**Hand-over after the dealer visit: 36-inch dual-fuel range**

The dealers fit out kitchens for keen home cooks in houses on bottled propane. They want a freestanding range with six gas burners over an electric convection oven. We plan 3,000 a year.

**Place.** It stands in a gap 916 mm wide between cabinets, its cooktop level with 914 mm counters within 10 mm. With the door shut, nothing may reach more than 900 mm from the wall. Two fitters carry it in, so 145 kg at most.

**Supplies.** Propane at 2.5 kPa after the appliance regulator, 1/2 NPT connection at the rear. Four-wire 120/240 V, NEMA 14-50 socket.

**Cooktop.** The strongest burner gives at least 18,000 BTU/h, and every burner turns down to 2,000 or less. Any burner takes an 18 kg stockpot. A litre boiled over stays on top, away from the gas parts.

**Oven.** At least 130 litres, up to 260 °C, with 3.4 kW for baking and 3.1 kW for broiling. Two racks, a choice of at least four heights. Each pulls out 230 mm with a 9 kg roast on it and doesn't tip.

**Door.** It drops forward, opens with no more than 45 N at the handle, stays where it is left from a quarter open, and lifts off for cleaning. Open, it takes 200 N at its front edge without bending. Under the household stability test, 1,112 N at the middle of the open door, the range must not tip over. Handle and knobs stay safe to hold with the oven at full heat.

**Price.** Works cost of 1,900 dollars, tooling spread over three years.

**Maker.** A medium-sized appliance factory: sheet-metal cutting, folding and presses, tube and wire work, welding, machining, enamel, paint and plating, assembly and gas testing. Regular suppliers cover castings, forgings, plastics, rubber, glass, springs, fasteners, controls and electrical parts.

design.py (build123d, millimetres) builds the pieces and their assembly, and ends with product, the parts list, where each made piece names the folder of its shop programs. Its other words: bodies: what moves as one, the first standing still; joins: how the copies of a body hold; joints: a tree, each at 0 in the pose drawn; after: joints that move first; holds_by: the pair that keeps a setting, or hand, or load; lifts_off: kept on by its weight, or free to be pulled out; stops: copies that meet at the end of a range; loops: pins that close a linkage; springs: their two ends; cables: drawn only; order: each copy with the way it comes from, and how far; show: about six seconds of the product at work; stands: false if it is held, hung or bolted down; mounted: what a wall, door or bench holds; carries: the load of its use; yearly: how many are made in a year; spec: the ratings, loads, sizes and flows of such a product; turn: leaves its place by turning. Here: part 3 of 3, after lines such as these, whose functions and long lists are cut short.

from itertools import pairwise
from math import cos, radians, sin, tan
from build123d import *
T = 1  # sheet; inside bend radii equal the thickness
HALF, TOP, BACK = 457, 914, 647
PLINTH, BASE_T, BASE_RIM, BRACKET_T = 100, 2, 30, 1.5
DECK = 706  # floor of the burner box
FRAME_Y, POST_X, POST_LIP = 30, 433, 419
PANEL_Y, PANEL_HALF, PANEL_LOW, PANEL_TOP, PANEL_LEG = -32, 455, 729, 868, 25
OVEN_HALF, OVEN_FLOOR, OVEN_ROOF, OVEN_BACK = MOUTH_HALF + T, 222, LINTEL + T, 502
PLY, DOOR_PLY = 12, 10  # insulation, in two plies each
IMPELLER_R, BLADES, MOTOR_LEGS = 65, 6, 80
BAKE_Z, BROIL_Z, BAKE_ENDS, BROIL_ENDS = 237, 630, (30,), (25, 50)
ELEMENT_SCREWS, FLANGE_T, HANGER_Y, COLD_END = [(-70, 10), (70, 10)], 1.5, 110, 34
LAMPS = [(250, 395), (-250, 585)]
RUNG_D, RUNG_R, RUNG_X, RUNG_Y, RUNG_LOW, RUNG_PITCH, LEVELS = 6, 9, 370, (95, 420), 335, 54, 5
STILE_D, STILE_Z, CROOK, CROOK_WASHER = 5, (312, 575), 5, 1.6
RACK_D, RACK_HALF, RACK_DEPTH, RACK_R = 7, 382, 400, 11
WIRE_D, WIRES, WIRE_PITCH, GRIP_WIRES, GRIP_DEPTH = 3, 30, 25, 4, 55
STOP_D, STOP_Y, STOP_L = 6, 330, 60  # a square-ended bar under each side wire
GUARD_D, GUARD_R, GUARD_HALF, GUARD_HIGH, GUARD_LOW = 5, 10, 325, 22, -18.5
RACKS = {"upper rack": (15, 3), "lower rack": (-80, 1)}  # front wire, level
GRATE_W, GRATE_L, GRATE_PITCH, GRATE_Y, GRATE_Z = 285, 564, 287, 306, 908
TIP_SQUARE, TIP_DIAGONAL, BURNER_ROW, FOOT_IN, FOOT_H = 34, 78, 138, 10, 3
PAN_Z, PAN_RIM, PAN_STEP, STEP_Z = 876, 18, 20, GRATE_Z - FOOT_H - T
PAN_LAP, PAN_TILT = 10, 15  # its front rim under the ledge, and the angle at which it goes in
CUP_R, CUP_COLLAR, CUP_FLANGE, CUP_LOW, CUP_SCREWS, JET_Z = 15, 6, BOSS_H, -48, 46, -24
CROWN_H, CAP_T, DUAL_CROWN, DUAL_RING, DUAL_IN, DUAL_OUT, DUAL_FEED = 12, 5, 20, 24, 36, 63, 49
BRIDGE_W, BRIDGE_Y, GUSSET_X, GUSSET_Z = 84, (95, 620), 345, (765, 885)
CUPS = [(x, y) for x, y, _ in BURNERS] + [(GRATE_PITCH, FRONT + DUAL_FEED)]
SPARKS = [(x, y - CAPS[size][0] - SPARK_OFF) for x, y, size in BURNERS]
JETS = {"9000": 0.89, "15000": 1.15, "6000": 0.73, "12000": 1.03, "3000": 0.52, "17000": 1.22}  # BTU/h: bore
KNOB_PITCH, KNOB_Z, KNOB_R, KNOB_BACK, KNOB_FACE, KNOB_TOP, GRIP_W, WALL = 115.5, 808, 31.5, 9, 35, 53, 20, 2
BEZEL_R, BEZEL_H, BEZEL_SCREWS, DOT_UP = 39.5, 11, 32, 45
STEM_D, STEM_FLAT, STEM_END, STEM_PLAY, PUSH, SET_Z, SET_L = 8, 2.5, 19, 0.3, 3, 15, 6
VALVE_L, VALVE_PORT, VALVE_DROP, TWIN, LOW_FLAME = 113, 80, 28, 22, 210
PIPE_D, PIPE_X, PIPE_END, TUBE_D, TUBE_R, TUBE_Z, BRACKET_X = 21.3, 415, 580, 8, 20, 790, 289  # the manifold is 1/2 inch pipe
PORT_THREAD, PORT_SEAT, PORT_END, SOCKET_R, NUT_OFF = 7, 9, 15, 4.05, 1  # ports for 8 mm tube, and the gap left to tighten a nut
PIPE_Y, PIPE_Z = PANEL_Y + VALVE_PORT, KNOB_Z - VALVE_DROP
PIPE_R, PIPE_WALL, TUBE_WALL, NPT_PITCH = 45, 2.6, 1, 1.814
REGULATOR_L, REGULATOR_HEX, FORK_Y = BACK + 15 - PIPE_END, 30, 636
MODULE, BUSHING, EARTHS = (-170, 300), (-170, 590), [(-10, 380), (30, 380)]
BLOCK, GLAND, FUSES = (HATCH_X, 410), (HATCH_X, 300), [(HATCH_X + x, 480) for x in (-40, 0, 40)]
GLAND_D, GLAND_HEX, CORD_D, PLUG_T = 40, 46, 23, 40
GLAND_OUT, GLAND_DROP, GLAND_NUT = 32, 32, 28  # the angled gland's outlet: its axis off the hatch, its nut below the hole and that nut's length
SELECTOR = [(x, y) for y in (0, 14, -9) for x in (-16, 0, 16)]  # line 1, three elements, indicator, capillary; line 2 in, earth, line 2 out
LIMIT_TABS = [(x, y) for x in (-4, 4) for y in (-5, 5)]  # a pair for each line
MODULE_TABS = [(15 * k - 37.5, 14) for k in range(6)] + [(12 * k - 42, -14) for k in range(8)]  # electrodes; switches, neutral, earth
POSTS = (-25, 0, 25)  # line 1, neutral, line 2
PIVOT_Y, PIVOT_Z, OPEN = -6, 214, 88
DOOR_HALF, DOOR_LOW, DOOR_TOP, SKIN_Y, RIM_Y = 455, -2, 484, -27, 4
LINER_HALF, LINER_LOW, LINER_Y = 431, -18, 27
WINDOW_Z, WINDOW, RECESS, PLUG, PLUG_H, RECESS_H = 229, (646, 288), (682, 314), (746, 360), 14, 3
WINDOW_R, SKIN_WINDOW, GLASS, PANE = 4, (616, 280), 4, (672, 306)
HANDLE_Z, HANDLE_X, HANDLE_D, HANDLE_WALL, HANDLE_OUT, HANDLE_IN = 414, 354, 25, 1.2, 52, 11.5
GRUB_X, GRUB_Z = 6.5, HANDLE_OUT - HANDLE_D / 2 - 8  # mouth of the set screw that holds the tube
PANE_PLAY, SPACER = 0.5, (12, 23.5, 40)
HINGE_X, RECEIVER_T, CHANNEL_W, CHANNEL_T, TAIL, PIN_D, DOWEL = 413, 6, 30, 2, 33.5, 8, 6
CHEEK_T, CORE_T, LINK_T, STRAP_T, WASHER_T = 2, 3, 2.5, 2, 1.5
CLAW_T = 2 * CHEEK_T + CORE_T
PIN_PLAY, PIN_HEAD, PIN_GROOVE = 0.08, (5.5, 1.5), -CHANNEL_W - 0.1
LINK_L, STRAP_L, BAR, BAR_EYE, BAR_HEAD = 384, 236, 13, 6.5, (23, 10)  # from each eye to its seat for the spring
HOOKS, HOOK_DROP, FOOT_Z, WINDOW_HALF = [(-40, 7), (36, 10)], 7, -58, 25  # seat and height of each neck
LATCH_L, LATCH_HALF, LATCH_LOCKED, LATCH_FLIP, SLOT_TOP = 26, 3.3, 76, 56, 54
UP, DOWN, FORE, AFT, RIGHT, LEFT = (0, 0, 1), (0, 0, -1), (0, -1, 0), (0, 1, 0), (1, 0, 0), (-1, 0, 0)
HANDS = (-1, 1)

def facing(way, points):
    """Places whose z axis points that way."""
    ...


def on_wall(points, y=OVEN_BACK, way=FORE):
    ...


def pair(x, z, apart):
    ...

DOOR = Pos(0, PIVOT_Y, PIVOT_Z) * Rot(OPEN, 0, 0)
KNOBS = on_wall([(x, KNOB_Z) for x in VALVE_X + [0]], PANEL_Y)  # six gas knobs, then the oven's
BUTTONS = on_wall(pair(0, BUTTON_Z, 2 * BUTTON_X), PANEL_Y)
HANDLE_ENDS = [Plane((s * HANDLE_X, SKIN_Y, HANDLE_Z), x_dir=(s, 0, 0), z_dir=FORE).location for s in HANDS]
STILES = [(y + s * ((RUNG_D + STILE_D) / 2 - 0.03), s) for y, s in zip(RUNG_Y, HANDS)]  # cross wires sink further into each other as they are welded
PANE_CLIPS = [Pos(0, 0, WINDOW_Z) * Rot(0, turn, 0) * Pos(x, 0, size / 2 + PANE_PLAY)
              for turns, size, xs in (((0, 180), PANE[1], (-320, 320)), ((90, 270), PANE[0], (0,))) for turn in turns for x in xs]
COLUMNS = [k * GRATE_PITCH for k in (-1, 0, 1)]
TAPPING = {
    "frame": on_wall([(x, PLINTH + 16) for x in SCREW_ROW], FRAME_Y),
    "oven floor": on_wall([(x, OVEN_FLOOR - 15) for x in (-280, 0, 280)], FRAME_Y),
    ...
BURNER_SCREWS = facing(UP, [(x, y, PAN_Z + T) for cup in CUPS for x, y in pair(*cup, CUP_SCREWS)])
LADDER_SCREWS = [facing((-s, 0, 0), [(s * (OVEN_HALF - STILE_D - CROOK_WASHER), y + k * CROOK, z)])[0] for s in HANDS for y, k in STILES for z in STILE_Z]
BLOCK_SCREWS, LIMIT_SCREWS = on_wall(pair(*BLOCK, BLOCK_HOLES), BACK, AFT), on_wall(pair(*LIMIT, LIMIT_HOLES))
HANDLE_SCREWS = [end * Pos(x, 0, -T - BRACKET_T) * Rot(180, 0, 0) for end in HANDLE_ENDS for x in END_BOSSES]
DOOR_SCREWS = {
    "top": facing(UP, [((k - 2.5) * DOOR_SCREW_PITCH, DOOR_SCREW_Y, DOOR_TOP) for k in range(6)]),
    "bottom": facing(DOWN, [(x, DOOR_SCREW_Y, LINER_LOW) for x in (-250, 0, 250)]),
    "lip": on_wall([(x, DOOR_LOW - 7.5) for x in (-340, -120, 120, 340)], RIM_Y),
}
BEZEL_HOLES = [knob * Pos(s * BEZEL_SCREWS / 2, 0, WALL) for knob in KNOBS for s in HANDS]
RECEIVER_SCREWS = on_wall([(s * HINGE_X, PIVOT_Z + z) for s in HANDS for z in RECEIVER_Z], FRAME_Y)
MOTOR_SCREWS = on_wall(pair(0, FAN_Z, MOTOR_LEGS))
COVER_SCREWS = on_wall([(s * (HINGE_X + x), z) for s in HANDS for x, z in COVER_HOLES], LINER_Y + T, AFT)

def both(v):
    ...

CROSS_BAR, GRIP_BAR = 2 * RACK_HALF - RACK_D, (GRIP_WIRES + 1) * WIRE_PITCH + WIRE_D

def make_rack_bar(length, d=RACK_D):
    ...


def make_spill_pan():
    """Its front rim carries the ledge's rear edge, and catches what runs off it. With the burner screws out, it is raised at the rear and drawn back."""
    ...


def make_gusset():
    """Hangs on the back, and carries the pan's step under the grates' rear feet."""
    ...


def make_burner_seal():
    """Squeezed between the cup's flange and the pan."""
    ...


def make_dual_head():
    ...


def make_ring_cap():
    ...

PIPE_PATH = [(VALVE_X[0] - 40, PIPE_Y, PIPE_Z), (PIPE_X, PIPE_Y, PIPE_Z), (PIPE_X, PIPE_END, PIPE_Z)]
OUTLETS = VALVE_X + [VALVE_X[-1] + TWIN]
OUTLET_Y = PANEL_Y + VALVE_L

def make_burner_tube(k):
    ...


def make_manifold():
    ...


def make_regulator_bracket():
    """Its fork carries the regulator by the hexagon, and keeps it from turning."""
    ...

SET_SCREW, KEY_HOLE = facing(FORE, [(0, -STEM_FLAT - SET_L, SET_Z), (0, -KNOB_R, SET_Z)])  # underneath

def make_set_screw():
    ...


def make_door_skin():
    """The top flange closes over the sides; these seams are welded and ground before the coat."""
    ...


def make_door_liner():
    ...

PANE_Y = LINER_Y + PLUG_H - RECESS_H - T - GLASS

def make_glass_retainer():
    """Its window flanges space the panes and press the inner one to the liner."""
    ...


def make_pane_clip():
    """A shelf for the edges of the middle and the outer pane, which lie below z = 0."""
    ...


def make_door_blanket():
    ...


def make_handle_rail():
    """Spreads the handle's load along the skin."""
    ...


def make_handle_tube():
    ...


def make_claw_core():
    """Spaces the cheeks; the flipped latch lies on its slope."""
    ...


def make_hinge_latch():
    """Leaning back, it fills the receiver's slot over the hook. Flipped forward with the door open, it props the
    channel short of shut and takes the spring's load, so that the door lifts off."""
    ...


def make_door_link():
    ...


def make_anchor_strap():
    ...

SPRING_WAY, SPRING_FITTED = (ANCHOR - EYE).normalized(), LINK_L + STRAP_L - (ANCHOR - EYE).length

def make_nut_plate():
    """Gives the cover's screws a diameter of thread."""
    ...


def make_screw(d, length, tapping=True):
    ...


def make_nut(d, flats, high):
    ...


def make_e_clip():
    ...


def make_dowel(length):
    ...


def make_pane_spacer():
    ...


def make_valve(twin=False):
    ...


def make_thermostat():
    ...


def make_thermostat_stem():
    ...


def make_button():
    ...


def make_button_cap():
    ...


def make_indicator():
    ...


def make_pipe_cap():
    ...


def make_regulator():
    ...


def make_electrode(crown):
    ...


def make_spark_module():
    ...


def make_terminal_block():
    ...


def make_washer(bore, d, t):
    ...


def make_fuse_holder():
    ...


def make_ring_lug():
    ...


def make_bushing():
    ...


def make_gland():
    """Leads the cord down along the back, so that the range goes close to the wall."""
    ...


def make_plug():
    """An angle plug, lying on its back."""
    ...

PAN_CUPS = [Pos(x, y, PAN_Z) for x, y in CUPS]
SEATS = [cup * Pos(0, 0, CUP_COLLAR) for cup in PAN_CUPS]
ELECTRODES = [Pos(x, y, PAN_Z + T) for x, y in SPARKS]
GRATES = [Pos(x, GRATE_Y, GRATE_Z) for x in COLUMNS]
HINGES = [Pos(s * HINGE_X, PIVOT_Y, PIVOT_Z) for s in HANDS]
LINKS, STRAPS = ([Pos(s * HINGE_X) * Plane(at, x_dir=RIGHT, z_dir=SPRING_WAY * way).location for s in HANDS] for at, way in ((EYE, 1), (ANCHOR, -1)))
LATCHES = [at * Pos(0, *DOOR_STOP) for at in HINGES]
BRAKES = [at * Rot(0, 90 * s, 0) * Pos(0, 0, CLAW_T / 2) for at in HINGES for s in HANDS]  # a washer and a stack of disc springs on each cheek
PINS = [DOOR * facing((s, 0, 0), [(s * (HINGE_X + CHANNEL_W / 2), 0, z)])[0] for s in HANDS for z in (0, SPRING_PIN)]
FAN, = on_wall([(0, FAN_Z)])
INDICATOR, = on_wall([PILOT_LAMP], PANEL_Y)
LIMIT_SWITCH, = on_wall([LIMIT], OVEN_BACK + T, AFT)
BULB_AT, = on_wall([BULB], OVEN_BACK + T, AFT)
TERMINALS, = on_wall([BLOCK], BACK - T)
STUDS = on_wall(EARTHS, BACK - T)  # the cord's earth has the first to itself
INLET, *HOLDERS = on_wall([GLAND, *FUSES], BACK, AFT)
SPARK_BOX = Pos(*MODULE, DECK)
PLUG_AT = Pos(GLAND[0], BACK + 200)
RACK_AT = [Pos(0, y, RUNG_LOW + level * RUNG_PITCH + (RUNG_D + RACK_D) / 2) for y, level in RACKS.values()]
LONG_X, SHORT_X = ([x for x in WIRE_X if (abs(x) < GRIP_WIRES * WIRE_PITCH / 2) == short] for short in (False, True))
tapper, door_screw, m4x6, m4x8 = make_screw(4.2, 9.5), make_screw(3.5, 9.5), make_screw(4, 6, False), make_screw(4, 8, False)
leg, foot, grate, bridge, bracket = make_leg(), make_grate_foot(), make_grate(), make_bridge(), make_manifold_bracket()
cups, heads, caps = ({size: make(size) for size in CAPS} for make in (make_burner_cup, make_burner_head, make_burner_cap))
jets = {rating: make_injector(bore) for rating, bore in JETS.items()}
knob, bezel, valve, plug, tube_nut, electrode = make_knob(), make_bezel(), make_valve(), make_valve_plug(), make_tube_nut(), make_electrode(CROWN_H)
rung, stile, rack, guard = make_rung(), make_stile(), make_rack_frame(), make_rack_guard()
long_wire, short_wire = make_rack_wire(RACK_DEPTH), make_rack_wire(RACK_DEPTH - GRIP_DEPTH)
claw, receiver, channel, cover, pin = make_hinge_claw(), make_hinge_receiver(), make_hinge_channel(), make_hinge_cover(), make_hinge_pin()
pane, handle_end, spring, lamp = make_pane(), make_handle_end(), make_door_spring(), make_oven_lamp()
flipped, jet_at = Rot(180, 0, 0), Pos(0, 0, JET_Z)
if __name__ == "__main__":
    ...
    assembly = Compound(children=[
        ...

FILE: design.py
        *[Pos(s * (OVEN_HALF - STILE_D / 2), y) * Rot(0, 0, 90 - 90 * k) * stile for s in HANDS for y, k in STILES],  # Ladder stile
        *[at * rack for at in RACK_AT],  # Rack frame
        *[at * Pos(0, RACK_DEPTH / 2) * make_rack_bar(CROSS_BAR) for at in RACK_AT],  # Cross bar
        *[at * Pos(0, GRIP_DEPTH) * make_rack_bar(GRIP_BAR) for at in RACK_AT],  # Grip bar

        *[at * Pos(s * RACK_HALF, STOP_Y, 0.03 - (RACK_D + STOP_D) / 2) * Rot(0, 0, 90) * make_rack_bar(STOP_L, STOP_D) for at in RACK_AT for s in HANDS],  # Rack stop
        *[at * Pos(x) * long_wire for at in RACK_AT for x in LONG_X],  # Long wire
        *[at * Pos(x, GRIP_DEPTH) * short_wire for at in RACK_AT for x in SHORT_X],  # Short wire
        *[at * Pos(0, RACK_DEPTH + (RACK_D + GUARD_D) / 2) * guard for at in RACK_AT],  # Rack guard
        Location() * make_spill_pan(),  # Spill pan-1
        *[Pos(x) * bridge for x in COLUMNS],  # Burner bridge
        *[Pos(s * GUSSET_X) * make_gusset() for s in HANDS],  # Pan gusset
        *[PAN_CUPS[k] * cups["Large"] for k in (1, 4, 5, 6)],  # Burner cup
        *[PAN_CUPS[k] * cups["Medium"] for k in (0, 2)],  # Medium cup
        PAN_CUPS[3] * cups["Small"],  # Small cup-1
        *[at * make_burner_seal() for at in PAN_CUPS],  # Burner seal
        *[PAN_CUPS[k] * jet_at * jets["9000"] for k in (0, 2)],  # Injector 9000
        PAN_CUPS[1] * jet_at * jets["15000"],  # Injector 15000-1
        PAN_CUPS[3] * jet_at * jets["6000"],  # Injector 6000-1
        PAN_CUPS[4] * jet_at * jets["12000"],  # Injector 12000-1
        PAN_CUPS[5] * jet_at * jets["3000"],  # Injector 3000-1
        PAN_CUPS[6] * jet_at * jets["17000"],  # Injector 17000-1
        *[SEATS[k] * heads["Large"] for k in (1, 4)],  # Large head
        *[SEATS[k] * heads["Medium"] for k in (0, 2)],  # Medium head
        SEATS[3] * heads["Small"],  # Small head-1
        SEATS[5] * make_dual_head(),  # Dual head-1
        *[SEATS[k] * Pos(0, 0, CROWN_H) * caps["Large"] for k in (1, 4)],  # Large cap
        *[SEATS[k] * Pos(0, 0, CROWN_H) * caps["Medium"] for k in (0, 2)],  # Medium cap

        *[SEATS[k] * Pos(0, 0, z) * caps["Small"] for k, z in ((3, CROWN_H), (5, DUAL_CROWN))],  # Small cap
        SEATS[5] * Pos(0, 0, DUAL_RING) * make_ring_cap(),  # Ring cap-1
        *[at * electrode for at in ELECTRODES[:5]],  # Electrode
        ELECTRODES[5] * make_electrode(DUAL_CROWN),  # Long electrode-1
        *[at * Pos(0, 0, -T) * flipped * make_nut(6, 10, 3) for at in ELECTRODES],  # Electrode nut
        *[at * grate for at in GRATES],  # Grate
        *[at * place * foot for at in GRATES for place in GridLocations(GRATE_W - 2 * FOOT_IN, GRATE_L - 2 * FOOT_IN, 2, 2)],  # Grate foot

        Location() * make_manifold(),  # Manifold-1
        *[Pos(s * BRACKET_X) * bracket for s in HANDS],  # Manifold bracket
        facing(RIGHT, PIPE_PATH[:1])[0] * make_pipe_cap(),  # Pipe cap-1
        Pos(PIPE_PATH[-1]) * Rot(-90, 0, 180) * make_regulator(),  # Regulator-1
        Location() * make_regulator_bracket(),  # Regulator bracket-1
        *[at * valve for at in KNOBS[:5]],  # Gas valve
        KNOBS[5] * make_valve(twin=True),  # Twin valve-1
        *[at * plug for at in KNOBS[:5]],  # Valve plug
        KNOBS[5] * plug,  # Twin plug-1
        Location() * make_burner_tube(0),  # Gas tube A-1
        Location() * make_burner_tube(1),  # Gas tube B-1
        Location() * make_burner_tube(2),  # Gas tube C-1
        Location() * make_burner_tube(3),  # Gas tube D-1
        Location() * make_burner_tube(4),  # Gas tube E-1
        Location() * make_burner_tube(5),  # Gas tube F-1
        Location() * make_burner_tube(6),  # Gas tube G-1
        *[at * Pos(0, 0, NUT_OFF) * tube_nut for at in facing(AFT, [(x, OUTLET_Y, KNOB_Z) for x in OUTLETS]) + [c * Pos(0, 0, CUP_LOW) * flipped for c in PAN_CUPS]],  # Tube nut
        SPARK_BOX * make_spark_module(),  # Spark module-1
        KNOBS[6] * make_thermostat(),  # Thermostat-1
        KNOBS[6] * make_thermostat_stem(),  # Thermostat stem-1
        *[at * bezel for at in KNOBS],  # Bezel
        *[at * knob for at in KNOBS],  # Knob
        *[at * make_set_screw() for at in [k * SET_SCREW for k in KNOBS] + [DOOR * h * Pos(GRUB_X, 0, HANDLE_OUT - HANDLE_D / 2 - SET_L) * flipped for h in HANDLE_ENDS]],  # Set screw
        *[at * make_button() for at in BUTTONS],  # Push switch
        *[at * make_button_cap() for at in BUTTONS],  # Push button
        *[at * Pos(0, 0, -T) * flipped * make_nut(16, 24, 8) for at in BUTTONS],  # Switch nut
        INDICATOR * make_indicator(),  # Indicator-1
        INDICATOR * Pos(0, 0, -T) * flipped * make_nut(10, 16, 5),  # Indicator nut-1
        TERMINALS * make_terminal_block(),  # Terminal block-1
        *[at * make_screw(4, 10, False) for at in BLOCK_SCREWS],  # Block screw
        *[at * Pos(0, 0, -T - 3) * flipped * make_nut(4, 7, 5) for at in BLOCK_SCREWS],  # Block nut
        *[at * make_fuse_holder() for at in HOLDERS[:2]],  # Heater fuse
        HOLDERS[2] * make_fuse_holder(),  # Control fuse-1
        *[at * Pos(0, 0, -T) * flipped * make_nut(12, 18, 6) for at in HOLDERS],  # Fuse nut
        *[at * flipped * make_screw(5, 16, False) for at in STUDS],  # Earth screw
        *[at * Pos(0, 0, T) * make_washer(5.3, 10, 0.6) for at in STUDS],  # Earth washer
        *[at * Pos(0, 0, T + 0.6) * make_ring_lug() for at in STUDS],  # Earth lug
        *[at * Pos(0, 0, T + 1.6) * make_nut(5, 8, 4.7) for at in STUDS],  # Earth nut
        Pos(*BUSHING, DECK) * make_bushing(),  # Bushing-1
        INLET * make_gland(),  # Cord grip-1
        INLET * Pos(0, 0, -T) * flipped * make_nut(GLAND_D, GLAND_HEX, 6),  # Cord grip nut-1
        PLUG_AT * make_plug(),  # Mains plug-1
        DOOR * make_door_skin(),  # Door skin-1
        DOOR * make_door_liner(),  # Door liner-1
        DOOR * make_glass_retainer(),  # Glass retainer-1
        *[DOOR * Pos(0, -y) * make_door_blanket() for y in (0, DOOR_PLY)],  # Door blanket
        *[DOOR * Pos(0, y) * pane for y in (SKIN_Y + T, RIM_Y + T - GLASS, PANE_Y)],  # Pane
        *[DOOR * at * make_pane_clip() for at in PANE_CLIPS],  # Pane clip
        *[DOOR * Pos(s * (PANE[0] - SPACER[0]) / 2, RIM_Y + T - GLASS, WINDOW_Z + k * 120) * make_pane_spacer() for s in HANDS for k in HANDS],  # Pane spacer
        *[DOOR * at * handle_end for at in HANDLE_ENDS],  # Handle end
        DOOR * Pos(0, SKIN_Y - HANDLE_OUT, HANDLE_Z) * make_handle_tube(),  # Handle tube-1
        DOOR * make_handle_rail(),  # Handle rail-1
        *[DOOR * Plane((s * HINGE_X, LINER_Y + T / 2, 0), x_dir=(s, 0, 0), z_dir=(0, -s, 0)).location * cover for s in HANDS],  # Hinge cover
        *[at * Pos(s * (CORE_T + CHEEK_T) / 2) * claw for at in HINGES for s in HANDS],  # Hinge claw
        *[at * make_claw_core() for at in HINGES],  # Claw core
        *[at * Rot(LATCH_LOCKED, 0, 0) * make_hinge_latch() for at in LATCHES],  # Hinge latch
        *[at * Rot(0, 90, 0) * Pos(0, 0, -15) * make_dowel(30) for at in LATCHES],  # Stop pin
        *[at * Rot(0, 90, 0) * Pos(0, 0, -4) * make_dowel(8) for at in LINKS],  # Link pin
        *[at * make_door_link() for at in LINKS],  # Door link
        *[at * Pos(s * (LINK_T + STRAP_T + 0.3) / 2) * make_anchor_strap() for at in STRAPS for s in HANDS],  # Anchor strap
        *[at * make_washer(8.2, 18, WASHER_T) for at in BRAKES],  # Friction washer
        *[at * Pos(0, 0, WASHER_T) * make_washer(8.2, 16, (CHANNEL_W - CLAW_T) / 2 - CHANNEL_T - WASHER_T) for at in BRAKES],  # Disc spring stack
        *[Plane((s * HINGE_X, FRAME_Y + T + RECEIVER_T / 2, PIVOT_Z), x_dir=(s, 0, 0), z_dir=(0, -s, 0)).location * receiver for s in HANDS],  # Hinge receiver
        *[DOOR * Pos(s * HINGE_X) * channel for s in HANDS],  # Hinge channel
        *[DOOR * Pos(s * HINGE_X) * make_nut_plate() for s in HANDS],  # Nut plate
        *[at * pin for at in PINS],  # Hinge pin
        *[at * Pos(0, 0, PIN_GROOVE - 0.75) * make_e_clip() for at in PINS],  # E-clip
        *[at * Pos(0, 0, LINK_L - SPRING_FITTED) * spring for at in LINKS],  # Door spring
        *[at * tapper for group in TAPPING.values() for at in group],  # Screw
        *[at * make_screw(4.2, 13) for at in LADDER_SCREWS],  # Ladder screw
        *[at * make_screw(4.2, 13) for at in BURNER_SCREWS],  # Burner screw
        *[at * flipped * make_washer(4.3, 12, CROOK_WASHER) for at in LADDER_SCREWS],  # Ladder washer
        *[DOOR * at * make_screw(4, 10, False) for at in HANDLE_SCREWS],  # Handle screw
        *[DOOR * at * door_screw for group in DOOR_SCREWS.values() for at in group],  # Door screw
        *[DOOR * at * m4x6 for at in COVER_SCREWS],  # Cover screw
        *[at * make_screw(4, 16, False) for at in RECEIVER_SCREWS],  # Receiver screw
        *[at * Pos(0, 0, -T - RECEIVER_T - BASE_T) * flipped * make_nut(4, 7, 3.2) for at in RECEIVER_SCREWS],  # Brace nut
        *[at * Pos(0, 0, 0.5) * m4x8 for at in MOTOR_SCREWS],  # Motor screw
        *[at * make_washer(4.3, 8, 0.5) for at in MOTOR_SCREWS],  # Motor washer
        *[at * m4x8 for at in BEZEL_HOLES],  # Bezel screw
    ])


# ---- The product

def copies(name, count, first=1):
    return [f"{name}-{k}" for k in range(first, first + count)]


def made(material, finish, *names):
    return {name: {"folder": name.lower().replace(" ", "_").replace("-", "_"), "material": material, "finish": finish} for name in names}


def bought(name, finish, material, *threads, **more):
    return {"bought": name, "finish": finish, "material": material, **({"threads": list(threads)} if threads else {}), **more}


def thread(male, d, pitch, start, end, at=(0, 0)):
    return {"male": male, "d": d, "pitch": pitch, "from": [*at, start], "to": [*at, end]}


def put(names, way=UP, travel=150):
    return {"put": names.split(", ") if isinstance(names, str) else names, "from": list(way), "travel": travel}


def group(name, steps, way=UP, travel=300):
    return [{"group": name, "steps": steps}, put("@" + name, way, travel)]


def screws(key, table=TAPPING, name="Screw", frame=Location(), travel=40):
    """The steps that drive one set of screws, each along its own axis."""
    first = 1 + sum(len(table[k]) for k in list(table)[:list(table).index(key)])
    ways = {}
    for copy, at in zip(copies(name, len(table[key]), first), table[key]):
        ways.setdefault(tuple(round(v, 4) for v in (frame * at).z_axis.direction), []).append(copy)
    return [put(names, way, travel) for way, names in ways.items()]


def end(place, x, y, z, way=DOWN):
    """A terminal, and the way that its wire leaves."""
    at = place * Plane((x, y, z), z_dir=way).location
    return at.position, at.z_axis.direction


def lead(a, b, *via, d=3, finish="black rubber"):
    return {"d": d, "finish": finish, "through": [["frame", list(a[0]), list(a[1])], *[["frame", list(p), list(way)] for p, way in via], ["frame", list(b[0]), list(-b[1])]]}


def wiring():  # 12 AWG nickel wire in mica and glass braid (450 C) to the cut-out and elements, 18 AWG silicone wire elsewhere
    line1, neutral, line2 = (end(TERMINALS, x, 0, 22, UP) for x in POSTS)
    (fuse1, heat1), (fuse2, heat2), (fuse3, live) = ([end(at, 0, y, -47) for y in both(3)] for at in HOLDERS)
    earth, bond = (end(at, 0, -18, 4.6, FORE) for at in STUDS)
    limit = [end(LIMIT_SWITCH, x, y, 19, UP) for x, y in LIMIT_TABS]
    selector = [end(KNOBS[6], x, y, -66) for x, y in SELECTOR]
    bake, broil, top_bake = ([end(Pos(0, OVEN_BACK, z), x, COLD_END, 0, AFT) for x in (-half, half, 0)] for z, half in ((BAKE_Z, BAKE_ENDS[0]), *((BROIL_Z, v) for v in BROIL_ENDS)))
    fan_switch, light_switch = ([end(at, 0, y, -37) for y in (-4, 4, 0)] for at in BUTTONS)
    lamps = [[end(at, 0, y, -45) for y in both(6)] for at in on_wall(LAMPS)]
    motor, pilot = [end(FAN, x, y, -69) for x, y in ((-10, -35), (10, -35), (0, 20))], [end(INDICATOR, 0, y, -27) for y in both(2.5)]
    igniters = [[end(at, x, 23, -22, AFT) for x in both(8)] for at in KNOBS[:6]]
    module = [end(SPARK_BOX, x, y, 39, UP) for x, y in MODULE_TABS]
    cord, inlet = end(INLET, 0, GLAND_DROP, GLAND_OUT, FORE), end(INLET, 0, 0, -9)  # the jacket ends in the gland's nut, and the cores go round its bend
    rise = [((*BUSHING, DECK - 20), UP), ((*BUSHING, DECK + 20), UP)]
    low, high, aisle = DECK + 42, KNOB_Z + 48, -75  # the harness runs forward between two bridges
    trunk = [*rise, ((aisle, 480, low), FORE), ((aisle, 140, low), FORE)]

    def forward(a, b, **look):
        x, side = b[0].X, (1 if b[0].X > 0 else -1, 0, 0)
        last = [((aisle, PIPE_Y, low), FORE), ((aisle + 40 * side[0], 18, low), side), ((x - 30 * side[0], 18, low), side)] if abs(x) > BRACKET_X else [((aisle, 85, KNOB_Z + 12), FORE)]
        return lead(a, b, *trunk, *last, **look)

    def over(b):
        """Over the manifold and along the panel, to an ignition switch."""
        side = 1 if b[0].X > aisle else -1
        return [trunk[-1], ((aisle, 40, high), FORE), *[((x, 8, high), (side, 0, 0)) for x in (aisle + 14 * side, b[0].X - 12 * side)]]

    red, white, green = ({"finish": f"{colour} plastic"} for colour in ("red", "white", "green"))
    return [
        lead(end(PLUG_AT, 0, 0, PLUG_T / 2, FORE), (cord[0], -cord[1]), ((GLAND[0], BACK + GLAND_OUT, 190), UP), d=CORD_D),
        *[lead(cord, post, inlet, d=5, **look) for post, look in ((line1, {}), (line2, red), (neutral, white), (earth, green))],
        *[lead(bond, tab, **green) for tab in (bake[2], broil[2], motor[2])], forward(bond, selector[7], **green), lead(bond, module[13], *rise, **green),
        lead(line1, fuse1, d=4), lead(line2, fuse2, d=4, **red), lead(line1, fuse3),
        lead(heat1, limit[0], d=4), forward(limit[1], selector[0], d=4),
        *[forward(element[0], selector[k + 1], d=4) for k, element in enumerate((bake, broil, top_bake))],
        lead(heat2, limit[2], d=4, **red), forward(limit[3], selector[6], d=4, **red), forward(broil[1], selector[8], d=4, **red),  # both lines are broken at OFF, and by the cut-out
        lead(broil[1], top_bake[1], ((37, 560, BROIL_Z), RIGHT), d=4, **red), lead(top_bake[1], bake[1], ((70, 590, 430), DOWN), d=4, **red),
        lead(selector[4], pilot[0]), lead(selector[8], pilot[1], ((34, 48, KNOB_Z + 14), UP), **red),  # the indicator lies across the elements
        *[forward(neutral, tab, **white) for tab in (fan_switch[2], light_switch[2])],
        forward(end(BULB_AT, 0, 0, 30, UP), selector[5], d=1.5, finish="copper"),  # the thermostat's capillary, drawn as a cable
        forward(live, fan_switch[0]), forward(motor[0], fan_switch[1]), lead(motor[1], neutral, **white),
        forward(live, light_switch[0]), forward(lamps[1][0], light_switch[1]), lead(lamps[1][0], lamps[0][0], ((0, 600, 540), RIGHT)),
        *[lead(lamp[1], neutral, **white) for lamp in lamps],
        lead(live, igniters[2][0], *trunk[:-1], *over(igniters[2][0])), lead(neutral, module[12], *rise, **white),
        *[lead(a[0], b[0], ((a[0][0] + b[0][0]) / 2 + Vector(0, 14, 22), RIGHT), d=2) for a, b in pairwise(igniters)],
        *[lead(tab, switch[1], *over(switch[1]), d=2, **red) for tab, switch in zip(module[6:], igniters)],  # each valve arms its own electrode
        *[lead(tab, end(ELECTRODES[k], 0, 0, -22), (tab[0] + Vector(15 * side, 0, 15), (side, 0, 0)), ((*SPARKS[k], KNOB_Z - 20), UP), d=2.5, **white)
          for k, (tab, side) in enumerate(zip(module, (-1, -1, 1, 1, 1, 1)))],  # under the gas tubes
    ]


def rack(k):
    """The copies of one rack, its welds and its steps."""
    frame, cross, grip, guard = (f"{name}-{k + 1}" for name in ("Rack frame", "Cross bar", "Grip bar", "Rack guard"))
    long, short = copies("Long wire", len(LONG_X), k * len(LONG_X) + 1), copies("Short wire", len(SHORT_X), k * len(SHORT_X) + 1)
    stops = copies("Rack stop", 2, 2 * k + 1)
    welds = [[c, frame, "weld"] for c in (cross, guard, *stops, *long, *short)] + [[c, grip, "weld"] for c in (*long[12:14], *short)]  # resistance welds
    steps = [put(frame), put(stops, DOWN), put(cross), put(long), put(grip, DOWN), put(short), put(guard, AFT)]
    return [frame, cross, grip, guard, *long, *short, *stops], welds, steps

def ladder(k):
    stiles, rungs = copies("Ladder stile", 2, 2 * k + 1), copies("Ladder rung", LEVELS, LEVELS * k + 1)
    steps = [put(stiles), put(rungs, (-HANDS[k], 0, 0), 40)]
    return [[r, s, "weld"] for r in rungs for s in stiles], [{"group": f"ladder {k + 1}", "steps": steps}, {"put": [f"@ladder {k + 1}"], "path": [[-20 * HANDS[k], 0, 0], [0, -520, 0]]}]


def hinge(k):
    n, out = k + 1, (HANDS[k], 0, 0)
    cheeks, straps, washers, discs, pins, clips = (copies(name, 2, 2 * k + 1) for name in ("Hinge claw", "Anchor strap", "Friction washer", "Disc spring stack", "Hinge pin", "E-clip"))
    return group(f"hinge {n}", [
        put(f"Door spring-{n}"), put(f"Door link-{n}", SPRING_WAY, 420), put(straps, -SPRING_WAY, 440),
        *group(f"claw {n}", [put(f"Claw core-{n}"), put(cheeks[0], LEFT, 20), put(cheeks[1], RIGHT, 20)], DOWN, 60), put(f"Link pin-{n}", out, 20),
        *[put(side[j], way, 20) for side in (washers, discs) for j, way in enumerate((LEFT, RIGHT))],
        *group(f"channel {n}", [put(f"Hinge channel-{n}"), put(f"Nut plate-{n}", DOWN, 60)], INWARD, 80),
        put(f"Hinge latch-{n}", UP, 40), put(f"Stop pin-{n}", out, 40),
        put(pins, out, 40), put(clips, -Vector(PINS[0].x_axis.direction), 20)], -ALONG, 480)  # a jig draws the straps onto their pin, with the latch flipped


STAINLESS, ZINC, BLUE, IRON, NICKEL = "stainless steel", "zinc steel", "#2f2a78 paint", "#3b3d49 paint", "nickel"

INWARD, ALONG = (DOOR * Rot(-90, 0, 0)).z_axis.direction, DOOR.z_axis.direction  # the open door's oven side, and its top
PLATE = [thread(False, 4, 0.7, -T, -T - 4, at) for at in pair(0, 0, BEZEL_SCREWS)]
PORTS = [thread(False, 12, 1, -VALVE_L, PORT_THREAD - VALVE_L, (x, 0)) for x in (0, TWIN)]
VALVE, TWIN_VALVE = (f"{kind}push-to-turn gas valve with low-flame jet, saddle clamp, gasket and 120 V ignition switch" for kind in ("", "two-outlet "))
THERMOSTAT, MOTOR, SWITCH = "capillary oven thermostat 260 C with two-pole bake and broil selector, 240 V 25 A", "shaded-pole oven fan motor 120 V 30 W", "lit latching push switch 16 mm, 120 V 3 A"
TUBES = [f"Gas tube {k}" for k in "ABCDEFG"]
VALVES, PLUGS = copies("Gas valve", 5) + ["Twin valve-1"], copies("Valve plug", 5) + ["Twin plug-1"]
CUP_NAMES = ["Medium cup-1", "Burner cup-1", "Medium cup-2", "Small cup-1", *copies("Burner cup", 3, 2)]
HEADS = ["Medium head-1", "Large head-1", "Medium head-2", "Small head-1", "Large head-2", "Dual head-1"]
LIDS = ["Medium cap-1", "Large cap-1", "Medium cap-2", "Small cap-1", "Large cap-2", "Small cap-2"]
INJECTORS = [f"Injector {rating}-1" for rating in JETS] + ["Injector 9000-2"]
GAS_KNOBS = [f"{row} {column} knob" for column in ("left", "middle", "right") for row in ("rear", "front")]
SIDES, STOP_REACH = ("left", "right"), (STOP_L + RUNG_D) / 2
RACK_RANGE = {name: [y + STOP_Y + STOP_REACH - RUNG_Y[1], y + STOP_Y - STOP_REACH - RUNG_Y[0]] for name, (y, _) in RACKS.items()}
RACKS_IN = {name: limits[0] for name, limits in RACK_RANGE.items()}

product = {
    "name": "36-inch dual-fuel range",
    "yearly": 3000,
    "pieces": {
        **made("stainless steel 430", STAINLESS, "Front frame", "Gasket cover", "Top rail", "Left side", "Right side", "Control panel", "Ledge", "Rear trim",
               "Hinge cover", "Glass retainer", "Pane clip", "Impeller", "Heat shield", "Oven stand", "Flue box"),
        **made("stainless steel 304", STAINLESS, "Handle tube", "Flue"),
        **made("galvanised steel DX51D", ZINC, "Base", "Left brace", "Right brace", "Back", "Hatch", "Burner box", "Burner bridge", "Manifold bracket", "Pan gusset",
               "Regulator bracket", "Anti-tip bracket", "Handle rail"),
        **made("steel DC01", BLUE, "Oven shell", "Oven roof", "Oven back", "Floor cover", "Fan cover", "Door liner"),  # enamelled, in the EK grade
        **made("steel DC01", "#8ba1ad paint", "Door skin", "Kickplate"),
        **made("steel DC01", "black paint", "Spill pan"),  # enamelled, in the EK grade
        **made("structural steel S355", "chrome", "Ladder rung", "Rack frame", "Cross bar", "Grip bar", "Long wire", "Short wire", "Rack guard", "Rack stop"),  # bright drawn wire
        **made("structural steel S355", ZINC, "Hinge claw", "Claw core", "Hinge latch", "Door link", "Anchor strap", "Hinge receiver", "Hinge channel", "Nut plate"),
        **made("spring steel", "blackened steel", "Door spring"),
        **made("silicone", "#8a3324 rubber", "Burner seal"),
        **made("mild steel S235", "chrome", "Ladder stile"),
        **made("mild steel S235", ZINC, "Manifold"),
        **made("alloy steel 42CrMo4", ZINC, "Hinge pin"),  # from quenched and tempered bar
        **made("cast iron", IRON, "Grate", "Large cap", "Medium cap", "Small cap", "Ring cap"),
        **made("aluminium A380", "aluminium", "Burner cup", "Medium cup", "Small cup", "Large head", "Medium head", "Small head"),
        **made("brass CC754S", "brass", "Dual head"),
        **made("aluminium 6061-T4", "aluminium", *TUBES),
        **made("felt", "#c9b77e felt", "Rear blanket", "Door blanket"),
        **made("zinc", NICKEL, "Knob", "Bezel", "Handle end"),
        **{name: {"bought": size} for name, size in {  # set, cover, handle and bezel screws go in with thread locker
            "Screw": "TAPPING 4.2x9.5", "Ladder screw": "TAPPING 4.2x13", "Burner screw": "TAPPING 4.2x13",
            "Link pin": "ISO2338 6x8", "Door screw": "TAPPING 3.5x9.5", "Cover screw": "ISO7045 M4x6", "Motor screw": "ISO7045 M4x8",
            "Limit screw": "ISO7045 M4x8", "Limit nut": "ISO4032 M4", "Bezel screw": "ISO7045 M4x8",
            "Handle screw": "ISO7045 M4x10", "Block screw": "ISO7045 M4x10", "Receiver screw": "ISO7045 M4x16", "Set screw": "ISO4026 M4x6",
            "Earth screw": "ISO7045 M5x16", "Brace nut": "ISO4032 M4", "Block nut": "ISO10511 M4", "Earth nut": "ISO4032 M5", "Leg nut": "ISO4032 M10",
            "Electrode nut": "ISO4035 M6", "Switch nut": "ISO4035 M16x1", "Indicator nut": "ISO4035 M10x0.75", "Fuse nut": "ISO4035 M12x1", "E-clip": "DIN6799 6"}.items()},
        **{name: bought(f"panel fuse holder M12 with 6.3 x 32 fuse, 250 V {amps} A", "black plastic", "bakelite", thread(True, 12, 1, 0, -12))
           for name, amps in (("Heater fuse", 25), ("Control fuse", 2))},
        "Impeller nut": bought("all-metal lock nut ISO 7042 M5", STAINLESS, "stainless steel", thread(False, 5, 0.8, 0, 5.1)),
        "Ladder washer": bought("thick washer DIN 7349 4.3", STAINLESS, "stainless steel"),
        "Motor washer": bought("serrated lock washer DIN 6798 A 4.3", STAINLESS, "stainless steel"),
        **{f"Injector {rating}": bought(f"propane injector M6x0.75, {bore} mm", "brass", "brass", thread(True, 6, 0.75, 0, -6)) for rating, bore in JETS.items()},
        **{name: bought(f"ceramic spark electrode M6, {size}", "white plastic", "ceramic", thread(True, 6, 1, 0, -10)) for name, size in (("Electrode", "short"), ("Long electrode", "long"))},
        "Leg": bought("levelling leg 50 x 100, M10", STAINLESS, "stainless steel", thread(True, 10, 1.5, PLINTH, PLINTH + 16), grams=300),
        "Grate foot": bought("silicone grate foot 8 x 3", "black rubber", "silicone"),
        "Pane": bought("tempered oven glass 672 x 306 x 4", "clear", "glass"),
        "Gasket": bought("braided oven door gasket 12 mm with spring clips", "#9b9b96 paint", "glass-fibre fabric", grams=150),
        "Oven blanket": bought("glass-wool blanket 24 mm, off the roll", "#c9b77e paint", "glass-wool felt", grams=1400),
        "Friction washer": bought("bronze thrust washer 8.2 x 18 x 1.5", "brass", "phosphor bronze"),
        "Stop pin": bought("through-hardened dowel pin ISO 8734 6 x 30, type A", "steel", "steel"),
        "Disc spring stack": bought("8 disc springs DIN 2093 A16 in series, free height 10, 950 N at 8", "blackened steel", "spring steel"),  # drawn as a sleeve of the fitted height
        "Pane spacer": bought("silicone glazing block 12 x 40", "black rubber", "silicone"),
        "Gas valve": bought(VALVE, "brass", "brass", *PLATE, PORTS[0], grams=130),
        "Valve plug": bought(VALVE, "brass", "brass"),
        "Twin valve": bought(TWIN_VALVE, "brass", "brass", *PLATE, *PORTS, grams=170),
        "Twin plug": bought(TWIN_VALVE, "brass", "brass"),
        "Tube nut": bought("compression nut M12x1 with olive, for 8 mm tube", "brass", "brass", thread(True, 12, 1, 0, -PORT_THREAD)),
        "Pipe cap": bought("pipe cap 1/2 NPT", "brass", "brass", thread(False, PIPE_D, NPT_PITCH, 0, 12)),
        "Regulator": bought("propane appliance regulator 2.5 kPa, 1/2 NPT inlet and outlet", "aluminium", "aluminium", thread(False, PIPE_D, NPT_PITCH, -12, 0),
                            thread(False, PIPE_D, NPT_PITCH, REGULATOR_L - 14, REGULATOR_L), grams=220),
        "Spark module": bought("six-point re-ignition module 120 V", "blue plastic", "PBT-GF30 V0", grams=200),
        "Thermostat": bought(THERMOSTAT, ZINC, "steel", *PLATE, grams=160),
        "Thermostat stem": bought(THERMOSTAT, ZINC, "steel"),
        "Sensing bulb": bought("thermostat sensing bulb with clip", STAINLESS, "stainless steel"),  # one unit with the thermostat, on its capillary
        "Limit switch": bought("two-pole ceramic thermal cut-out 320 C, 240 V 25 A", "white plastic", "ceramic"),
        "Bake element": bought("sheathed bake element 240 V 3000 W", "blackened steel", "stainless steel", grams=700),
        "Broil element": bought("sheathed twin element 240 V, 3500 W broil and 850 W bake", "blackened steel", "stainless steel", grams=1300),
        "Fan motor": bought(MOTOR, ZINC, "steel", *[thread(False, 4, 0.7, -T, -10, at) for at in pair(0, 0, MOTOR_LEGS)], grams=650),
        "Fan rotor": bought(MOTOR, "steel", "steel", thread(True, 5, 0.8, 7, 14)),
        "Oven lamp": bought("clip-in oven lamp 120 V 25 W with glass cover", "clear", "glass", grams=90),
        "Push switch": bought(SWITCH, STAINLESS, "stainless steel", thread(True, 16, 1, 0, -14), grams=20),
        "Push button": bought(SWITCH, "#a898f0 plastic", "PC"),
        "Indicator": bought("indicator lamp 240 V, M10", "#2a6cc0 plastic", "PC", thread(True, 10, 0.75, 0, -10)),
        "Terminal block": bought("three-pole terminal block 240 V 50 A", "black plastic", "bakelite"),
        "Earth washer": bought("serrated lock washer DIN 6798 A 5.3", ZINC, "spring steel"),
        "Earth lug": bought("crimp ring lug M5 for the earth wire", "copper", "copper"),
        "Bushing": bought("snap bushing 32 mm", "black plastic", "PA6"),
        "Cord grip": bought("angled cable gland M40 with strain relief, for 19 to 28 mm", NICKEL, "brass", thread(True, GLAND_D, 1.5, 0, -9)),
        "Cord grip nut": bought("gland lock nut M40x1.5", NICKEL, "brass", thread(False, GLAND_D, 1.5, 0, 6)),
        "Mains plug": bought("NEMA 14-50 angle plug with four-wire range cord, 120/240 V", "black plastic", "PVC"),
    },
    "bodies": {
        "frame": [],
        "door": ["Door skin-1", "Door liner-1", "Glass retainer-1", *copies("Door blanket", 2), "Handle tube-1", "Handle rail-1", "Hinge pin-2", "Hinge pin-4", "E-clip-2", "E-clip-4",
                 *copies("Pane", 3), *copies("Handle end", 2), *copies("Hinge cover", 2), *copies("Hinge channel", 2), *copies("Nut plate", 2), *copies("Handle screw", 4),
                 *copies("Pane clip", 6), *copies("Pane spacer", 4), *copies("Set screw", 2, 8), *copies("Friction washer", 4), *copies("Disc spring stack", 4),
                 *copies("Door screw", sum(map(len, DOOR_SCREWS.values()))), *copies("Cover screw", 4)],
        **{f"{side} {name}": parts for k, side in enumerate(SIDES) for name, parts in (
            ("link", [f"Door link-{k + 1}"]), ("straps", [*copies("Anchor strap", 2, 2 * k + 1), f"Door spring-{k + 1}"]), ("latch", [f"Hinge latch-{k + 1}"]))},
        **{name: rack(k)[0] for k, name in enumerate(RACKS)},
        **{name: [PLUGS[k], f"Knob-{k + 1}", f"Set screw-{k + 1}"] for k, name in enumerate(GAS_KNOBS)},
        "oven knob": ["Thermostat stem-1", "Knob-7", "Set screw-7"],
        "fan": ["Fan rotor-1", "Impeller-1", "Impeller nut-1"],
        "fan button": ["Push button-1"],
        "light button": ["Push button-2"],
    },
    "joins": [
        *[[a, b, "weld"] for a, b in (("Oven roof-1", "Oven shell-1"), ("Oven back-1", "Oven shell-1"), ("Oven back-1", "Oven roof-1"),
                                      ("Top rail-1", "Front frame-1"), ("Gasket cover-1", "Front frame-1"), ("Ledge-1", "Control panel-1"))],  # spot and seam welds
        *[[f"Nut plate-{k}", f"Hinge channel-{k}", "weld"] for k in (1, 2)],  # spot welds
        *[[clip, "Glass retainer-1", "weld"] for clip in copies("Pane clip", 6)],  # spot welds
        *[[f"Hinge claw-{k + 1}", f"{name}-{k // 2 + 1}", how] for k in range(4)
          for name, how in (("Claw core", "weld"), ("Link pin", "press"), ("Stop pin", "press"))],
        *rack(0)[1], *rack(1)[1], *ladder(0)[0], *ladder(1)[0],
        ["Flue-1", "Oven back-1", "crimp"],  # expanded in the hole and flared; the flare isn't drawn
        *[[f"Tube nut-{k + n}", f"{tube}-1", "crimp"] for k, tube in enumerate(TUBES) for n in (1, 8)],  # an olive bites the tube; nut and olive are drawn as one
        *[[valve, "Manifold-1", "clamp"] for valve in VALVES],  # a split saddle with two screws and a gasket, drawn and threaded on as a ring
        *[[a, b, "snap"] for a, b in (("Oven lamp-1", "Oven back-1"), ("Oven lamp-2", "Oven back-1"), ("Gasket-1", "Front frame-1"), ("Bushing-1", "Burner box-1"))],
        ["Pane-1", "Door skin-1", "glue"], ["Pane-3", "Door liner-1", "glue"],  # sealed with a bead of 300 C silicone, drawn without thickness
        *[[spacer, "Pane-2", "glue"] for spacer in copies("Pane spacer", 4)],
        *[[f"Grate foot-{k + 1}", f"Grate-{k // 4 + 1}", "glue"] for k in range(12)],
        *[[f"Grate foot-{k + 1}", "Spill pan-1", "rests"] for k in range(12)],
        *[[head, cup, "rests"] for head, cup in zip([*HEADS, "Dual head-1"], CUP_NAMES)],  # the dual head, last, stands in two
        *[[cap, head, "rests"] for cap, head in zip([*LIDS, "Ring cap-1"], [*HEADS, "Dual head-1"])],
    ],
    "joints": [
        {"name": "door", "type": "hinge", "on": "frame", "moves": "door", "at": [0, PIVOT_Y, PIVOT_Z], "axis": RIGHT, "range": [-OPEN, 0], "after": RACKS_IN,
         "holds_by": ["Friction washer-1", "Hinge claw-1"]},
        *[joint for side, link, latch in zip(SIDES, LINKS, LATCHES) for joint in (
            {"name": f"{side} link", "type": "hinge", "on": "frame", "moves": f"{side} link", "at": list(link.position), "axis": RIGHT},
            {"name": f"{side} straps", "type": "slide", "on": f"{side} link", "moves": f"{side} straps", "at": list(link.position), "axis": list(SPRING_WAY)},
            {"name": f"{side} latch", "type": "hinge", "on": "frame", "moves": f"{side} latch", "at": list(latch.position), "axis": RIGHT, "range": [0, LATCH_FLIP]})],
        *[{"name": name, "type": "slide", "on": "frame", "moves": name, "at": list(at.position), "axis": FORE, "range": RACK_RANGE[name], "lifts_off": True}  # lifted over its stops
          for name, at in zip(RACKS, RACK_AT)],
        *[{"name": name, "type": "turn-slide", "on": "frame", "moves": name, "at": list(at.position), "axis": FORE, "range": {"slide": [-PUSH, 0], "turn": [0, LOW_FLAME]},
           "holds_by": [PLUGS[k], VALVES[k]]} for k, (name, at) in enumerate(zip(GAS_KNOBS, KNOBS))],  # the valve frees the turn only when pushed
        {"name": "oven knob", "type": "hinge", "on": "frame", "moves": "oven knob", "at": list(KNOBS[6].position), "axis": AFT, "range": [0, 270],
         "holds_by": ["Thermostat stem-1", "Thermostat-1"]},
        {"name": "fan", "type": "hinge", "on": "frame", "moves": "fan", "at": list(FAN.position), "axis": FORE},
        *[{"name": name, "type": "slide", "on": "frame", "moves": name, "at": list(at.position), "axis": AFT, "range": [0, 2.5]}
          for name, at in zip(("fan button", "light button"), BUTTONS)],
    ],
    "loops": [{"between": [f"{side} straps", "door"], "at": list(at.position), "axis": RIGHT} for side, at in zip(SIDES, STRAPS)],
    "stops": [
        {"joint": "door", "at": 0, "between": ["Hinge channel-1", "Stop pin-1"]},
        *[{"joint": f"{side} latch", "at": at, "between": [f"Hinge latch-{k + 1}", f"{name}-{k + 1}"]}
          for k, side in enumerate(SIDES) for at, name in ((0, "Hinge receiver"), (LATCH_FLIP, "Claw core"))],
        {"joint": "door", "at": -OPEN, "between": ["Door liner-1", "Gasket-1"]},
        *[{"joint": name, "at": at, "between": [f"Rack stop-{2 * k + 1}", f"Ladder rung-{RACKS[name][1] + 1}"]} for k, name in enumerate(RACKS) for at in RACK_RANGE[name]],
    ],
    "springs": [{"copy": f"Door spring-{k + 1}", "from": [f"{side} straps", list((STRAPS[k] * Pos(0, 0, STRAP_L)).position)],
                 "to": [f"{side} link", list((LINKS[k] * Pos(0, 0, LINK_L)).position)]} for k, side in enumerate(SIDES)],
    "cables": wiring(),
    "order": [
        put(copies("Leg", 4)), put("Base-1"), put(copies("Leg nut", 4)),
        *group("front", [put("Front frame-1"), put("Top rail-1"), put("Gasket cover-1", FORE)], FORE), *screws("frame"),
        put(copies("Hinge receiver", 2), AFT, 40), put(copies("Receiver screw", 4), FORE, 20),
        {"put": ["Left brace-1", "Right brace-1"], "path": [[0, 10, 0], [0, 0, 40], [0, 650, 0]]}, put(copies("Brace nut", 4), AFT, 12), *screws("brace"),
        {"group": "oven", "steps": [
            put("Oven shell-1"), put("Oven roof-1"), put("Oven back-1", AFT), put("Heat shield-1", FORE, 520), put("Oven stand-1", AFT), *screws("stand top"),
            put("Bake element-1, Broil element-1, Oven lamp-1, Oven lamp-2", FORE, 520), *screws("element", travel=520), *screws("hanger"),
            put("Limit switch-1", AFT), put(copies("Limit screw", 2), FORE, 14), put(copies("Limit nut", 2), AFT, 20),
            *[put(name, AFT, 520) for name in ("Oven blanket-1", *copies("Rear blanket", 2))],  # the first is wrapped round and tied, not slid on
            put("Flue-1", AFT),
            put("Fan motor-1, Fan rotor-1", AFT), put(copies("Motor washer", 2), FORE, 14), put(copies("Motor screw", 2), FORE, 14),
            put("Impeller-1", FORE, 520), put("Impeller nut-1", FORE, 14),
            put("Fan cover-1", FORE, 520), *screws("fan cover")]}, {"put": ["@oven"], "path": [[0, 25, 0], [0, 0, 32], [0, 650, 0]]},
        *screws("oven floor"), *screws("lintel"), *screws("sill"), *screws("jamb"), *screws("stand foot"),
        put("Burner box-1", UP, 250), *screws("deck"), put("Bushing-1"), put("Spark module-1"), *screws("module"), put("Regulator bracket-1"), *screws("fork"),
        *group("gas rail", [
            put("Manifold-1"), *[step for k in reversed(range(6)) for step in
                                 [put([VALVES[k], PLUGS[k]], LEFT, 800)] + [put(f"Manifold bracket-{1 + k // 5}", LEFT, 800)] * (k in (1, 5))],
            put("Pipe cap-1", LEFT, 30), put("Regulator-1", AFT, 30)]), *screws("bracket"),  # cap and regulator go on with gas thread sealant
        *[step for k, tube in enumerate(TUBES) for step in (
            {"group": tube, "steps": [put(f"{tube}-1"), put(f"Tube nut-{k + 1}", FORE, 20), put(f"Tube nut-{k + 8}", UP, 20)]},
            {"put": ["@" + tube], "path": [[0, PORT_END + 3, 0], [0, 0, 150]]})],
        put(copies("Burner bridge", 3), UP, 220), *screws("bridge"), put(CUP_NAMES), put(INJECTORS), put(copies("Burner seal", 7)),
        *group("fascia", [
            put("Control panel-1"), put("Ledge-1"), put([*copies("Push switch", 2), *copies("Push button", 2), "Indicator-1"], FORE, 60),
            put([*copies("Switch nut", 2), "Indicator nut-1"], AFT, 45), put("Thermostat-1, Thermostat stem-1", AFT, 100), put("Bezel-7", FORE, 40),
            put(copies("Bezel screw", 2, 13), FORE, 14)], FORE, 150),
        *screws("panel"), put(copies("Bezel", 6), FORE, 40), put(copies("Bezel screw", 12), FORE, 14), put(copies("Knob", 7), FORE, 40),
        put(copies("Set screw", 7), DOWN, 40), put("Sensing bulb-1", AFT), *screws("bulb"),  # the bulb is led back through the bushing
        *group("rear", [
            put("Back-1"), put(copies("Pan gusset", 2), FORE), *screws("gusset"), put(copies("Earth screw", 2), AFT, 20),
            *[put(copies(name, 2), FORE, 20) for name in ("Earth washer", "Earth lug", "Earth nut")]], AFT, 100), *screws("back low"), *screws("back high"),
        *group("mains inlet", [
            put("Hatch-1"), put("Terminal block-1", FORE), put(copies("Block screw", 2), AFT, 20), put(copies("Block nut", 2), FORE, 20),
            put(["Cord grip-1", "Control fuse-1", *copies("Heater fuse", 2)], AFT, 60), put(["Cord grip nut-1", *copies("Fuse nut", 3)], FORE, 60)], AFT, 100), *screws("hatch"),
        put("Left side-1", LEFT), put("Right side-1", RIGHT), *screws("post"), *screws("side"), *screws("corner"),
        put("Flue box-1"), *screws("flue box"), put("Rear trim-1"), *screws("trim"),
        {"group": "pan", "steps": [put("Spill pan-1"), put([*copies("Electrode", 5), "Long electrode-1"]), put(copies("Electrode nut", 6), DOWN, 30)]},
        {"put": ["@pan"], "turn": {"at": [0, PANEL_LEG + T, PAN_Z], "axis": RIGHT, "angle": PAN_TILT},
         "path": [list(Vector(0, 3 * PAN_LAP).rotate(Axis.X, PAN_TILT)), [0, 0, 150]]}, put(copies("Burner screw", 14), UP, 40),
        put("Kickplate-1", FORE), *screws("kickplate"), put("Gasket-1", FORE, 60), *ladder(0)[1], *ladder(1)[1],
        *[put(copies(name, 4, 4 * k + 1), way, 40) for k, way in enumerate((RIGHT, LEFT)) for name in ("Ladder washer", "Ladder screw")],
        {"put": ["Floor cover-1"], "path": [[0, 0, 26], [0, -520, 0]]}, *screws("floor cover"),
        {"group": "oven door", "steps": [
            put("Door liner-1"), put("Pane-3", -INWARD), put("Door blanket-1", -INWARD), put("Door blanket-2", -INWARD),
            *group("retainer", [put("Glass retainer-1"), put(copies("Pane clip", 6), -INWARD)], -INWARD), *screws("bottom", DOOR_SCREWS, "Door screw", DOOR),
            *hinge(0), *hinge(1), put(copies("Hinge cover", 2), ALONG, 100), put(copies("Cover screw", 4), INWARD, 60),
            put("Pane-2", -INWARD), put(copies("Pane spacer", 4), -INWARD),
            *group("door front", [
                put("Door skin-1"), put("Pane-1", INWARD),
                *group("handle", [put("Handle tube-1"), put("Handle end-1", LEFT), put("Handle end-2", RIGHT), put(copies("Set screw", 2, 8), INWARD, 60)], -INWARD),
                put("Handle rail-1", INWARD), put(copies("Handle screw", 4), INWARD, 14)], -INWARD),
            *screws("top", DOOR_SCREWS, "Door screw", DOOR), *screws("lip", DOOR_SCREWS, "Door screw", DOOR)]},
        {"put": ["@oven door"], "path": [[0, 0, HOOK_DROP + 0.5], [0, -16, 0], [0, 0, 25], [0, -300, 0]]},  # hung with its latches flipped forward; they are then turned back
        *[step for k, name in enumerate(RACKS) for step in ({"group": name + " welded", "steps": rack(k)[2]}, {"put": [f"@{name} welded"], "path": [[0, 0, STOP_D + 0.3], [0, -500, 0]]})],
        put(HEADS), put([*LIDS, "Ring cap-1"]),
        *[step for k in range(3) for step in group(f"grate {k + 1}", [put(f"Grate-{k + 1}"), put(copies("Grate foot", 4, 4 * k + 1), DOWN, 20)])],
        put("Anti-tip bracket-1", AFT, 120),  # the range is pushed back into it
        put("Mains plug-1"),  # moulded on the cord, which comes with the hatch
    ],
    "show": [
        {"move": {"lower rack": 115}, "seconds": 1},
        {"move": RACKS_IN, "seconds": 1.2},
        {"move": {"door": -OPEN}, "seconds": 1.5},
        {"move": {f"{GAS_KNOBS[5]}.slide": -PUSH, "fan button": 2.5, "light button": 2.5}, "seconds": 0.4},
        {"move": {f"{GAS_KNOBS[5]}.turn": 120, "oven knob": 180}, "seconds": 0.9},
        {"light": True, "move": {"fan": 720}, "seconds": 1, "steady": True},
    ],
    "carries": [{"on": ["Grate-2"], "newtons": 200}, {"on": rack(0)[0][4:-2], "newtons": 100}],
    "stands": False, "mounted": ["Anti-tip bracket-1", *copies("Leg", 4)],  # anchored: the floor holds the bracket, and carries the legs

    "spec": {
        "size": [2 * HALF, None, None], "mates": [["Regulator-1", "1/2 NPT"]], "volts": 240, "watts": 3930,
        "hot": {"Bake element-1": 700, "Broil element-1": 800, **dict.fromkeys(HEADS, 250), **dict.fromkeys([*LIDS, "Ring cap-1"], 400)},
        "loads": [{"on": "Door liner-1", "newtons": 225, "way": DOWN, "at": list((DOOR * Pos(0, LINER_Y, 430)).position)}],
        "flows": [{"of": "propane", "bar": 0.025, "in": [PIPE_X, PIPE_END + REGULATOR_L - 7, PIPE_Z], "out": [*CUPS[k], PAN_Z + JET_Z - 4], "bore": 3,
                   "open": {f"{name}.turn": 90}, "shut": {f"{name}.turn": 0}} for k, name in enumerate(GAS_KNOBS)],
    },
}
